Plumbers and heating fitters need one pair of adjustable water pump pliers for the pipes, unions and nuts of ordinary house work. They carry it all day and use it in cramped, damp places, often with the other hand holding the fitting. They change the size many times an hour, so this must need no tool and leave no loose parts. Once set, the pliers must not slip under a hard squeeze, and the handles must not close on the fingers. The grips are for comfort only, as the pliers are not for live electrical work.

The maker is a hand-tool forge. It can harden a piece only once, and it has neither a dip-coating line nor any hot work at assembly.

| Need | Target or limit |
| --- | --- |
| Work to be gripped | Steel pipe of 21.3, 26.9 and 33.7 mm; nuts up to 32 mm across flats |
| Rated squeeze | 300 N on each handle, 170 mm from the pivot, repeated, with no slip and no lasting bend |
| Force on a pipe at that squeeze | At least 1,300 N |
| Span over the handles at the hand, while gripping | At most 100 mm |
| Gap between the handles | They touch in no setting, also under the rated squeeze |
| Overall length, shut | At most 280 mm |
| Thickness anywhere | At most 15 mm |
| Mass | At most 400 g |
| Hardness of the gripping faces | At least 45 HRC |
| Surroundings | Damp; wiped with oil now and then |
| Volume | 100,000 a year |

## Design

**What the squeeze asks of the head**

The hand gives 300 N at 170 mm, or 51 N·m about the pivot. For 1,300 N on a pipe, the pipe may sit no more than 51,000 / 1,300 = 39 mm from the pivot. It can't sit much closer than 27 mm, because the largest pipe has a radius of 17 mm and the joint needs about 10 mm in front of the pivot. I put the middle of the jaw recess 32 mm from the pivot and the tips about 45 mm from it.

The pipe then sees 51,000 / 32 = 1.6 kN. The pivot carries that plus the hand's 300 N, so at most 1.9 kN with a pipe in the recess. Half a hand's width beyond the 170 mm point puts the handle ends about 215 mm from the pivot, and the whole tool comes to about 255 mm when shut.

**Why the pivot has to move**

With a fixed pivot, a 33.7 mm pipe would open the jaws by about 50°. That spreads the handles by nearly 150 mm at the hand, beyond the limit before their own width is counted. So the pivot moves in steps, and the jaws stay nearly parallel.

The jaw faces stand 3° apart when shut, so that the tips meet first. Opened by 3° they are parallel. A travel of 33 mm then puts them about 35 mm apart, which takes the largest pipe and nut.

Seven seats at 5.5 mm pitch give that travel. Between two seats the arms turn by at most another 10° or so, and the span at the hand reaches about 90 mm. Five seats over the same travel would need about 103 mm. Nine seats would halve the steel that catches the pin between them.

**A joint that doesn't twist**

Two arms lapped side by side would be simpler to make and join. But their middle planes would lie about 7 mm apart, and 1.9 kN at that offset twists the jaws with 13 N·m. I pass the inner arm through a window in the outer one instead. Two equal cheeks carry the pin in double shear and guide the inner arm on both sides.

The thickness limit settles the stack. The neck of the inner arm is 6.6 mm, the window 6.8 mm and each cheek 2.5 mm. A raised rim round the slot brings the bearing to 3.2 mm a side and the joint to 13.2 mm overall. The 0.2 mm of side play lets the neck slide after phosphating.

**Holding a setting by shape**

A sprung button would hold the pivot well, but it adds small parts that dirt can jam. I use a plain pin with a flat on each end, fixed in the inner arm.

- The pin is 8.04 mm across and 6.5 mm over the flat.
- The gap between two crests of the slot is 6.87 mm. At working angles the round of the pin can't pass, and the steel overlaps it by 0.59 mm a side.
- Spread the handles by 70° and the flat lies along the slot. The pin can then shift toward its flat and slide past the crests.
- The heel of the lower jaw's pad meets the cheeks at that same angle in the first five seats, so the user feels where to slide.

The seats are 8.2 mm wide, with flanks of R5.5, a little flatter than the pin. The pin therefore bears on the flanks, about 19° round from the widest point, while the crests only begin at 27°. Each flank takes 950 / (2 × sin 19°) = 1.5 kN. I estimate a contact pressure near 1,100 MPa. Steel with a yield point of 1,450 MPa bears about 1.7 times that, or nearly 2,500 MPa, in such a line contact before it starts to yield.

**Jaws that bite a pipe**

Each jaw has fine teeth at the tip, a coarsely toothed recess about 15 mm long, and fine teeth again behind it. The recess has one long and one short slope, and the lower one is the upper one turned end for end. Together they surround a pipe as a parallelogram.

The toothed pads are 7.8 mm thick on 6 mm webs. The lower pad has to be thicker than the window, as otherwise its heel would slip between the cheeks and stop nothing.

**Handles that never meet**

As the pivot moves down the slot, the inner handle comes closer to the outer one. A shoulder behind the neck, where the inner arm thickens to 8.6 mm, meets the edges of the cheeks in the lower seats and ends the closing. In the top seat the jaw tips meet first.

Solid steel runs almost to the end of each grip. At the mouth of the inner grip the bending is 300 N × 88 mm = 26 N·m, or about 220 MPa.

**Steel and how it is shaped**

Both arms are 42CrMo4, hardened in oil and tempered to 50 HRC, with a yield point of about 1,450 MPa. Flat plate can't give 6 mm jaws and a 13.2 mm joint in one piece without cutting much of it away. At 100,000 a year, drop forging pays for its dies. It asks for one flat parting in the middle plane, 6° of draft, rounded edges, and 1 mm of stock on the rims and pads.

The slot, window, neck and hole are machined, and the teeth are broached across the jaw. These cuts come before hardening. Neck, hole, pads and rims are ground after it. The window's corners are R1.5 and the throat of the upper jaw is R2.5, since they meet at the root of that jaw, the most stressed place.

Plating could make steel this hard brittle, so the arms are phosphated and oiled.

The pin is the same steel, headed from wire with its flats, hardened, and ground round and to length. Only its ends are flat. The 6 mm middle stays round for a press fit, 0.02 to 0.04 mm tight. Nothing in the tool is bought in finished.

**Soft grips without a dip line**

Each handle gets two layers of soft PVC, 1.1 mm each, moulded over the primed steel. The first keys into four shallow hollows. The mould has to hold the steel in the middle while it fills, which leaves small windows in that layer, and the second layer fills them. The second layer starts 6 mm further down, at a clean step.

**Order of assembly**

1. Mould both layers onto each finished arm.
2. Press the lower jaw through the window from the back of the box, behind a tapered drift. The pad is 1 mm thicker than the window, so each cheek springs out by 0.5 mm.
3. Slide the inner arm up until its hole lies under the top seat.
4. Support the neck, set the angle of the flat in the press tool, and press the pin in level with the rims.
5. Oil the joint and work it through all seats.

**Check against the brief**

| Target | Verdict |
| --- | --- |
| Pipe to 33.7 mm, nuts to 32 mm | Met: faces parallel at about 35 mm in the last seat |
| Size changed with no tool or loose parts, often with one hand on the fitting | No tool or loose part is needed. But at 70° the handles stand about 225 mm apart at the hand, too far for one hand there. The buyer must say whether a change may take both hands; if not, the flat and the heel must release the pin at a smaller spread |
| 300 N repeated, no slip or bend | To be tested: I estimate 650 MPa at the root of the upper jaw with the work at the tips, against about 700 for a repeated load |
| 1,300 N on a pipe | Met: 1.6 kN at the middle of the recess; about 1.5 kN on the largest pipe, which sits 35 mm from the pivot |
| Span at most 100 mm | To be checked again once the handles stop further apart: about 90 mm as drawn, which leaves only 10 mm for that change |
| Handles never touch | Missed, as they can close on a finger: about 7 mm apart unloaded, and I expect about 3 mm under the squeeze, which is still to be tested. A thick finger needs about 20 mm, or 17 mm more. Setting the inner handle further out can't give all of that, as it widens the span by as much and only 10 mm is left there. The shoulder must also stop the arms sooner, yet clear the cheeks in the top seat and let each seat close far enough to take over from the one before. How to share the 17 mm between the two has to be worked out before release, and the model doesn't have this change yet |
| Length at most 280 mm, shut | Met: about 255 mm |
| Thickness at most 15 mm | Met: 13.2 mm at the rims, 12.9 mm at the grips |
| Mass at most 400 g | Met: 360 g |
| Teeth at least 45 HRC | Met: 50 HRC |
| Damp | To be tested: phosphate protects only while it is oiled, and the ground pads, rims and pin are bare steel |
| 100,000 a year | Forging, heading and moulding suit it; the springing step is unproven |

**Weak spots**

- Springing hardened cheeks is the riskiest step. I estimate up to 1,200 MPa in the window's corners, so it stays open until a trial with the narrowest windows shows that the cheeks neither crack nor stay bent.
- Teeth of 50 HRC will wear sooner than I'd like. An outside hardener can bring them to 55 HRC by induction.
- The front of the box curves away at the bottom. In the last two seats the handles open to about 75° and 80°, and must be eased back a little before the pin slides.

design.py (build123d, millimetres) builds the pieces and their assembly, and ends with product, the parts list, where each made piece names the folder of its shop programs. Its other words: bodies: what moves as one, the first standing still; joins: how the copies of a body hold; joints: a tree, each at 0 in the pose drawn; after: joints that move first; holds_by: the pair that keeps a setting, or hand, or load; stops: copies that meet at the end of a range; order: each copy with the way it comes from, and how far; show: about six seconds of the product at work; stands: false if it is held, hung or bolted down; yearly: how many are made in a year; spec: the ratings, loads, sizes and flows of such a product; turn: leaves its place by turning; tolerances: datums, sizes and fits that matter, by piece.

FILE: design.py
"""Box-joint water pump pliers, 250 mm. Both arms are drawn about the pin, with the slot along -Y and the parting at z = 0."""
from functools import cache
from math import radians, sqrt, tan

from build123d import *


STEEL = "alloy steel 42CrMo4"
DRAFT, EDGE_R, JAW_EDGE_R, ROOT_R, FORGE_STOCK = 6, 1.2, 0.8, 1.5, 1
FAR = 150  # past the ends of a cut

# Thicknesses. Pads and shank are thicker than the window, so the inner arm is captive in the box
# A drift springs the hardened cheeks apart to let the lower pad through, in place of spreading and closing them hot
WEB_T, NECK_T, WINDOW_T, PAD_T, SHANK_T, BOX_T, RIM_T = 6, 6.6, 6.8, 7.8, 8.6, 11.8, 13.2

# Slot. A seat's flanks are a little flatter than the pin, so that the pin bears on them and not on the crests
SEATS, PITCH, SEAT_W, FLANK_R, CREST_R, SLOT_END_R, RIM_W = 7, 5.5, 8.2, 5.5, 0.5, 4, 14.6
TRAVEL, FLANK_OFFSET = (SEATS - 1) * PITCH, FLANK_R - SEAT_W / 2
CREST_GAP = 2 * (sqrt((FLANK_R + CREST_R) ** 2 - (PITCH / 2) ** 2) - FLANK_OFFSET - CREST_R)

# Pin
HOLE_D, PIN_D, ROUND_L = 8, 8.04, 6  # its round middle is ground, and pressed into a ground hole
OVER_FLAT, FLAT_ANGLE, CHAMFER = 6.5, 20, 0.3  # the flat's angle is set to suit the opening stop
RELEASE = 90 - FLAT_ANGLE  # the spread at which the flat lies along the slot; the lower pad meets the cheeks there and presses it onto the crests
SHIFT = (PIN_D - CREST_GAP) / 2
ROLLS_ABOUT, WIDE = (-SHIFT / 2, -SHIFT / 2 / tan(radians(RELEASE / 2))), RELEASE - 1.5

# Window, measured along the outer handle
WINDOW_TOP, WINDOW_L, WINDOW_R = 13.1, 71, 1.5
# The inner arm's shoulder clears the cheeks in the top seat. In the others it meets their edges and keeps the handles apart
SHOULDER, SHOULDER_ANGLE, SHOULDER_ROOT_R = (13.6, -2.6, 5), 45, 0.4
BEVEL, BEVEL_DEPTH = [(9.1, 9, 0), (9.9, -20, 0), (12.5, -24, 0), (20, -24, 0), (20, 9, 0)], 2  # on the back of the box, beside the shoulder

# Handles: x runs from the mouth of the grip to its end
OUTER_ANGLE, INNER_ANGLE = -61.5, -59.5
OUTER_AT, INNER_AT = Location((18.2, -84.3), OUTER_ANGLE), Location((48.3, -65.7), INNER_ANGLE)
OUTER_HANDLE, INNER_HANDLE = (133.5, 10.8, 9.2), (128.5, 9.6, 6.4)  # length, width at the mouth and at the end of the steel
END_T, END_R, NOSE = 7, 2.9, 1.9  # the nose is so many half widths long
COAT, BAND = 1.1, 6
KEYS, KEY_L, KEY_W, KEY_DEPTH = (22, 75), 16, 3, 0.6  # the undercoat is keyed into hollows in both faces of the steel
SADDLES, SADDLE_L, SADDLE_INSET = (45, 105), 2.5, 0.7  # where the moulds hold the steel; the grip fills the windows that this leaves in the undercoat
RAMP_FROM, RAMP_TO, RAMP_R = -23, -2, 30  # the box thins to the shank
PANEL_AT, PANEL_L, PANEL_W, PANEL_DEPTH = (-23.5, 0.5), 43, 6.2, 0.6

# Jaws: x runs from the tips toward the box, y into the jaw. Corners are x, y, radius
TIPS, UPPER_ANGLE, LOWER_ANGLE = (-42.8, 14.3), -9, -12
UPPER_AT, LOWER_AT = Location(TIPS, UPPER_ANGLE), Location(TIPS, LOWER_ANGLE) * Rot(180, 0, 0)
JAW = [(0, -1.2, 1.5), (0, 3.2, 2), (13.4, 14.2, 46)]
UPPER_ROOT, LOWER_ROOT = [(35, 15.2, 4), (35, -1.2, 1.5)], [(46, 16, 4), (46, -1.2, 1.5)]
UPPER_PAD, PAD_R = [(-5, -5, 0), (25.6, -5, 0), (25.6, 5, 2), (-5, 18, 0)], 5
LOWER_PAD = [(-5, -5, 0), (26.4, -5, 0), (26.4, 6.6, 1.5), (-5, 18, 0)]
FINE_TEETH, FINE_PITCH, FINE_DEPTH = 5, 1, 0.4
LONG_SLOPE, SHORT_SLOPE = (5, 2, 0.6), (3, 1.7, 0.9)  # teeth, pitch, rise
LONG_ROOT, SHORT_ROOT = (0.8, 1.2), (0.3, 1)  # from each crest to the next root
UPPER_THROAT = [(34.4, 0, 2.5), (37, -30, 0), (30, -50, 0), (-3, -50, 0)]  # its corner meets the window's at the root of the jaw, so both are well rounded
LOWER_THROAT = [(36, 0, 3), (41, -4, 0), (41, -60, 0), (-3, -60, 0)]


def on(place, x, y, radius=0):
    """A corner given in the frame of a handle."""
    point = (place * Pos(x, y)).position
    return point.X, point.Y, radius


OUTER_HALF, INNER_HALF = OUTER_HANDLE[1] / 2, INNER_HANDLE[1] / 2
BOX = [(-10.4, 24, 2.2), on(OUTER_AT, -50, -OUTER_HALF, 25), on(OUTER_AT, 5, -OUTER_HALF), on(OUTER_AT, 5, OUTER_HALF),
       on(OUTER_AT, -2, OUTER_HALF, 14), (12.7, -49, 130), (10.8, 21.6, 21)]
NECK = [(-8.5, 8, 2.5), (-8.5, -8.6, 2.5), (0, -12.6, 40), (16.3, -24.2, 25), on(INNER_AT, -5, -INNER_HALF, 100),
        on(INNER_AT, 5, -INNER_HALF), on(INNER_AT, 5, INNER_HALF), on(INNER_AT, -5, INNER_HALF, 100),
        (9.3, 9, 5.5)]  # its front and top lie between the cheeks


def outline(corners):
    with BuildSketch() as sketch:
        with BuildLine():
            Polyline([corner[:2] for corner in corners], close=True)
        make_face()
        for x, y, radius in corners:
            if radius:
                fillet(sketch.vertices().sort_by_distance((x, y))[0], radius)
    return sketch.sketch


def forged(sketch, thickness, edge_r, ramp=None):
    """An outline as both dies form it: drafted from the parting, with round edges."""
    with BuildPart() as part:
        extrude(sketch, thickness / 2, dir=(0, 0, 1))
        draft(part.faces().sort_by(Axis.Z)[1:-1], Plane.XY, DRAFT)
        if ramp:
            add(ramp, mode=Mode.SUBTRACT)
        top = [edge for face in part.faces() if face.normal_at().Z > 0.9 for edge in face.edges()]
        fillet([edge for edge in top if top.count(edge) == 1], edge_r)
        mirror(about=Plane.XY)
    return part.part


def beyond(sketch, thickness):
    """What lies over an outline on both sides of a thickness."""
    with BuildPart() as part:
        extrude(Pos(0, 0, thickness / 2) * sketch, RIM_T, dir=(0, 0, 1))
        mirror(about=Plane.XY)
    return part.part


def over_ramp(sunk=0):
    """The room above the face of the outer arm, where it falls from the box to the shank."""
    side = [(-FAR, BOX_T / 2, 0), (RAMP_FROM, BOX_T / 2, RAMP_R), (RAMP_TO, SHANK_T / 2, RAMP_R), (FAR, SHANK_T / 2, 0), (FAR, RIM_T, 0), (-FAR, RIM_T, 0)]
    with BuildPart() as room:
        extrude(Plane.XZ * outline(side), FAR, both=True)
    return OUTER_AT * Pos(0, 0, -sunk) * room.part


def section(width, thickness, radius):
    top = width / 2 - thickness / 2 * tan(radians(DRAFT))
    half = [(width / 2, 0, 0), (top, thickness / 2, radius), (-top, thickness / 2, radius)]
    return outline(half + [(-x, -y, r) for x, y, r in half])


@cache
def handle(sizes, coat=0):
    """The steel of a handle, or with coat the outside of a layer on it. Its +Y edge is straight."""
    length, mouth_w, end_w = sizes
    nose_l, last = NOSE * end_w / 2, section(end_w + 2 * coat, END_T + 2 * coat, END_R + coat)
    end = Location((length - nose_l, (mouth_w - end_w) / 2))
    with BuildPart() as nose:
        with BuildSketch(Plane.YZ):
            add(last)
            split(bisect_by=Plane.YZ, keep=Keep.BOTTOM)
        revolve(axis=Axis.Z, revolution_arc=180)
        scale(by=((nose_l + coat) / (end_w / 2 + coat), 1, 1), about=(0, 0, 0))
    with BuildPart() as part:
        with BuildSketch(Plane.YZ):
            add(section(mouth_w + 2 * coat, SHANK_T + 2 * coat, EDGE_R + coat))
        with BuildSketch(Plane(end * Plane.YZ.location)):
            add(last)
        loft()
        add(end * nose.part)
    return part.part


def on_face(sizes, x):
    """The middle of a handle's upper face, so far from the mouth."""
    length, mouth_w, end_w = sizes
    share = x / (length - NOSE * end_w / 2)
    return x, share * (mouth_w - end_w) / 2, (SHANK_T + share * (END_T - SHANK_T)) / 2


def steel(sizes):
    """A handle as forged, with its keys."""
    with BuildPart() as keys:
        with BuildSketch(*(Plane(on_face(sizes, x)).offset(-KEY_DEPTH) for x in KEYS)):
            SlotOverall(KEY_L, KEY_W)
        extrude(amount=2 * KEY_DEPTH, taper=-2 * DRAFT)
        mirror(about=Plane.XY)
    return handle(sizes) - keys.part


def saddles(sizes, height=RIM_T):
    """Posts that straddle a handle from both sides."""
    with BuildPart() as posts:
        with BuildSketch(), Locations([on_face(sizes, x)[:2] for x in SADDLES]):
            Rectangle(SADDLE_L, sizes[2] - 2 * SADDLE_INSET)
        extrude(amount=height, both=True)
    return posts.part


def jaw(root, corners):
    """A jaw as forged: a thin web with a raised pad."""
    web = outline(JAW + root)
    with BuildSketch() as pad:
        add(web & outline(corners))
        fillet(pad.vertices().sort_by(Axis.Y)[-1], PAD_R)
    with BuildPart() as part:
        add(forged(web, WEB_T, JAW_EDGE_R))
        add(forged(pad.sketch, PAD_T + 2 * FORGE_STOCK, FORGE_STOCK))
    return part.part


def mouth(lower):
    """What the broach takes from a jaw. The lower recess is the upper one turned end for end, and the fine teeth mesh."""
    def coarse(teeth, pitch, rise, root):
        return [point for i in range(teeth) for point in ((i * pitch, i * rise), (i * pitch + root[0], i * rise + root[1]))]

    def fine(start):
        return [(start + i * FINE_PITCH / 2, FINE_DEPTH / 2 * (-1) ** (i + lower)) for i in range(1, 2 * FINE_TEETH)]

    count, pitch, rise = SHORT_SLOPE
    tip, length = FINE_TEETH * FINE_PITCH, LONG_SLOPE[0] * LONG_SLOPE[1] + count * pitch
    short = coarse(*SHORT_SLOPE, SHORT_ROOT) + [(count * pitch, count * rise)]
    recess = coarse(*LONG_SLOPE, LONG_ROOT) + [(length - x, y) for x, y in short[::-1]]
    if lower:
        recess = [(length - x, y) for x, y in recess[::-1]]
    teeth = [(-3, 0), (0, 0)] + fine(0) + [(tip + x, y) for x, y in recess] + fine(tip + length) + [(2 * tip + length, 0)]
    return (LOWER_AT if lower else UPPER_AT) * outline([(x, y, 0) for x, y in teeth] + (LOWER_THROAT if lower else UPPER_THROAT))


def slot():
    with BuildSketch() as seat:
        with BuildLine():
            tip = sqrt(FLANK_R ** 2 - FLANK_OFFSET ** 2)
            for side in (1, -1):
                ThreePointArc((0, tip), (side * SEAT_W / 2, 0), (0, -tip))
        make_face()
    with BuildSketch() as sketch:
        with Locations([(0, -i * PITCH) for i in range(SEATS)]):
            add(seat.sketch)
        fillet([v for v in sketch.vertices() if abs(-v.Y % PITCH - PITCH / 2) < 0.01], CREST_R)
        fillet([v for v in sketch.vertices() if abs(v.X) < 0.01], SLOT_END_R)
    return sketch.sketch


@cache
def outer_forging():
    with BuildSketch() as rim, Locations((0, -TRAVEL / 2)):
        SlotCenterToCenter(TRAVEL, RIM_W + RIM_T * tan(radians(DRAFT)), rotation=90)
    with BuildPart() as panels:
        with BuildSketch(Plane(OUTER_AT).offset(BOX_T / 2)), Locations(PANEL_AT):
            SlotOverall(PANEL_L, PANEL_W)
        extrude(amount=-BOX_T / 4, taper=2 * DRAFT)
        add(over_ramp(PANEL_DEPTH), mode=Mode.INTERSECT)
        mirror(about=Plane.XY)  # the back is like the front
    with BuildPart() as bevels:
        extrude(Pos(0, 0, BOX_T / 2) * outline(BEVEL), BEVEL_DEPTH, dir=(0, 0, -1), taper=45)
        mirror(about=Plane.XY)
    with BuildPart() as part:
        add(forged(outline(BOX), BOX_T, EDGE_R, over_ramp()))
        split(bisect_by=Plane(OUTER_AT * Plane.YZ.location), keep=Keep.BOTTOM)
        add(OUTER_AT * steel(OUTER_HANDLE))
        add(UPPER_AT * jaw(UPPER_ROOT, UPPER_PAD))
        fillet([part.edges().sort_by_distance((BOX[0][0], TIPS[1], z))[0] for z in (WEB_T / 2, -WEB_T / 2)], ROOT_R)
        add(forged(rim.sketch, RIM_T + 2 * FORGE_STOCK, FORGE_STOCK))
        add([panels.part, bevels.part], mode=Mode.SUBTRACT)
    return part.part


@cache
def inner_forging():
    with BuildPart() as part:
        add(forged(outline(NECK), SHANK_T, EDGE_R))
        split(bisect_by=Plane(INNER_AT * Plane.YZ.location), keep=Keep.BOTTOM)
        add(INNER_AT * steel(INNER_HANDLE))
        add(LOWER_AT * jaw(LOWER_ROOT, LOWER_PAD))
    return part.part


def make_outer_arm():
    with BuildPart() as arm:
        add(outer_forging())
        add(beyond(outline(BOX), RIM_T), mode=Mode.SUBTRACT)  # ground rims
        add(beyond(UPPER_AT * outline(UPPER_PAD), PAD_T), mode=Mode.SUBTRACT)  # ground pads
        extrude(slot(), RIM_T, both=True, mode=Mode.SUBTRACT)
        with BuildSketch(Plane.XZ.rotated((0, 0, OUTER_ANGLE))), Locations((WINDOW_L / 2 - WINDOW_TOP, 0)):
            RectangleRounded(WINDOW_L, WINDOW_T, WINDOW_R)
        extrude(amount=FAR, both=True, mode=Mode.SUBTRACT)
        extrude(mouth(lower=False), RIM_T, both=True, mode=Mode.SUBTRACT)
    return arm.part


def make_inner_arm():
    x, y, _ = SHOULDER
    front = NECK[0][0] - EDGE_R
    neck = outline([(front, FAR, 0), (front, -FAR, 0), (x, -FAR, 0), SHOULDER, (x + FAR, y - FAR * tan(radians(SHOULDER_ANGLE)), 0), (x + FAR, FAR, 0)])
    with BuildPart() as relief:
        add(beyond(neck, NECK_T))
        fillet(relief.edges().filter_by_position(Axis.Z, -NECK_T / 2, NECK_T / 2), SHOULDER_ROOT_R)
    with BuildPart() as arm:
        add(inner_forging())
        add(relief.part, mode=Mode.SUBTRACT)  # ground neck
        add(beyond(LOWER_AT * outline(LOWER_PAD), PAD_T), mode=Mode.SUBTRACT)  # ground pads
        extrude(mouth(lower=True), RIM_T, both=True, mode=Mode.SUBTRACT)
        Hole(HOLE_D / 2)
        chamfer(arm.edges(Select.LAST).filter_by(GeomType.CIRCLE), CHAMFER)
    return arm.part


def make_pin():
    with BuildPart() as pin:
        Cylinder(PIN_D / 2, RIM_T)
        chamfer(pin.edges().filter_by(GeomType.CIRCLE), CHAMFER)
        with Locations([(0, OVER_FLAT, side * (ROUND_L + RIM_T) / 2) for side in (1, -1)]):
            Box(2 * PIN_D, PIN_D, RIM_T, mode=Mode.SUBTRACT)
    return pin.part


def undercoat(sizes):
    with BuildPart() as part:
        add(handle(sizes, COAT))
        add([steel(sizes), saddles(sizes)], mode=Mode.SUBTRACT)
    return part.part


def grip(sizes):
    """It covers the undercoat from one band further down."""
    with BuildPart() as part:
        add(handle(sizes, 2 * COAT))
        add(handle(sizes, COAT) - saddles(sizes), mode=Mode.SUBTRACT)
        add(handle(sizes), mode=Mode.SUBTRACT)
        split(bisect_by=Plane.YZ.offset(BAND))
    return part.part


def make_outer_undercoat():
    return undercoat(OUTER_HANDLE)


def make_inner_undercoat():
    return undercoat(INNER_HANDLE)


def make_outer_grip():
    return grip(OUTER_HANDLE)


def make_inner_grip():
    return grip(INNER_HANDLE)


def coated(arm, place):
    """The steps that give an arm its two coats."""
    along = list(place.x_axis.direction)  # the coats are moulded in place
    return [{"put": [f"{arm} arm-1"]}] + [{"put": [f"{arm} {coat}-1"], "from": along, "travel": FAR} for coat in ("undercoat", "grip")]


MID = RIM_T / 2

if __name__ == "__main__":
    lying = Location((0, 0, MID))
    assembly = Compound(children=[
        lying * make_outer_arm(),  # Outer arm-1
        lying * make_inner_arm(),  # Inner arm-1
        lying * Rot(0, 0, FLAT_ANGLE) * make_pin(),  # Pin-1
        lying * OUTER_AT * make_outer_undercoat(),  # Outer undercoat-1
        lying * OUTER_AT * make_outer_grip(),  # Outer grip-1
        lying * INNER_AT * make_inner_undercoat(),  # Inner undercoat-1
        lying * INNER_AT * make_inner_grip(),  # Inner grip-1
    ])

product = {
    "name": "Box-joint water pump pliers, 250 mm",
    "yearly": 100000,
    "pieces": {
        "Outer arm": {"folder": "outer_arm", "material": STEEL, "finish": "grey phosphated steel"},
        "Inner arm": {"folder": "inner_arm", "material": STEEL, "finish": "grey phosphated steel"},
        "Pin": {"folder": "pin", "material": STEEL, "finish": "ground steel"},
        "Outer undercoat": {"folder": "outer_undercoat", "material": "PVC", "finish": "#ff5a1e plastic"},
        "Inner undercoat": {"folder": "inner_undercoat", "material": "PVC", "finish": "#ff5a1e plastic"},
        "Outer grip": {"folder": "outer_grip", "material": "PVC", "finish": "#741412 plastic"},
        "Inner grip": {"folder": "inner_grip", "material": "PVC", "finish": "#741412 plastic"},
    },
    "bodies": {"outer": ["Outer arm-1", "Outer undercoat-1", "Outer grip-1"],
               "inner": ["Inner arm-1", "Pin-1", "Inner undercoat-1", "Inner grip-1"]},
    "joins": [["Pin-1", "Inner arm-1", "press"],
              ["Outer undercoat-1", "Outer arm-1", "overmould"], ["Outer grip-1", "Outer undercoat-1", "overmould"],
              ["Inner undercoat-1", "Inner arm-1", "overmould"], ["Inner grip-1", "Inner undercoat-1", "overmould"]],
    # The pin's seat holds the slide, and the hand holds the turn. The turn's range and stops are those of the top seat;
    # in the other seats the shoulder ends the closing, between -4 and 3 degrees
    "joints": [{"name": "pivot", "type": "turn-slide", "on": "outer", "moves": "inner", "at": [*ROLLS_ABOUT, MID], "axis": [0, -1, 0], "about": [0, 0, 1],
                "range": {"slide": [0, TRAVEL], "turn": [0, WIDE]}, "after": {"pivot.turn": WIDE}, "holds_by": ["Pin-1", "Outer arm-1"]}],
    "stops": [*({"joint": "pivot.turn", "at": at, "between": ["Inner arm-1", "Outer arm-1"]} for at in (0, WIDE)),
              *({"joint": "pivot.slide", "at": at, "between": ["Pin-1", "Outer arm-1"]} for at in (0, TRAVEL))],
    "order": [*coated("Outer", OUTER_AT),
              {"group": "inner", "steps": coated("Inner", INNER_AT)},
              {"put": ["@inner"], "path": [[3, -32, 0], [80, 0, 0]]},  # pressed in midway along the cheeks, behind a tapered drift
              {"put": ["Pin-1"], "from": [0, 0, 1], "travel": 20}],
    "show": [{"move": {"pivot.turn": WIDE}, "seconds": 1.1}, {"move": {"pivot.slide": 4 * PITCH}, "seconds": 0.9},
             {"move": {"pivot.turn": UPPER_ANGLE - LOWER_ANGLE}, "seconds": 1.2}, {"move": {"pivot.turn": WIDE}, "seconds": 1},
             {"move": {"pivot.slide": 0}, "seconds": 0.8}, {"move": {"pivot.turn": 0}, "seconds": 1.2}],
    # The press fit is 0.02 to 0.04 tight
    "tolerances": {"Pin": {"features": [{"at": [0, -PIN_D / 2, 0], "size": "h6"}]}, "Inner arm": {"features": [{"at": [HOLE_D / 2, 0, 0], "size": "H6"}]}},
    "stands": False,
    "spec": {"grams": 360, "loads": [{"joint": "pivot.turn", "newtons": 300}]},
}
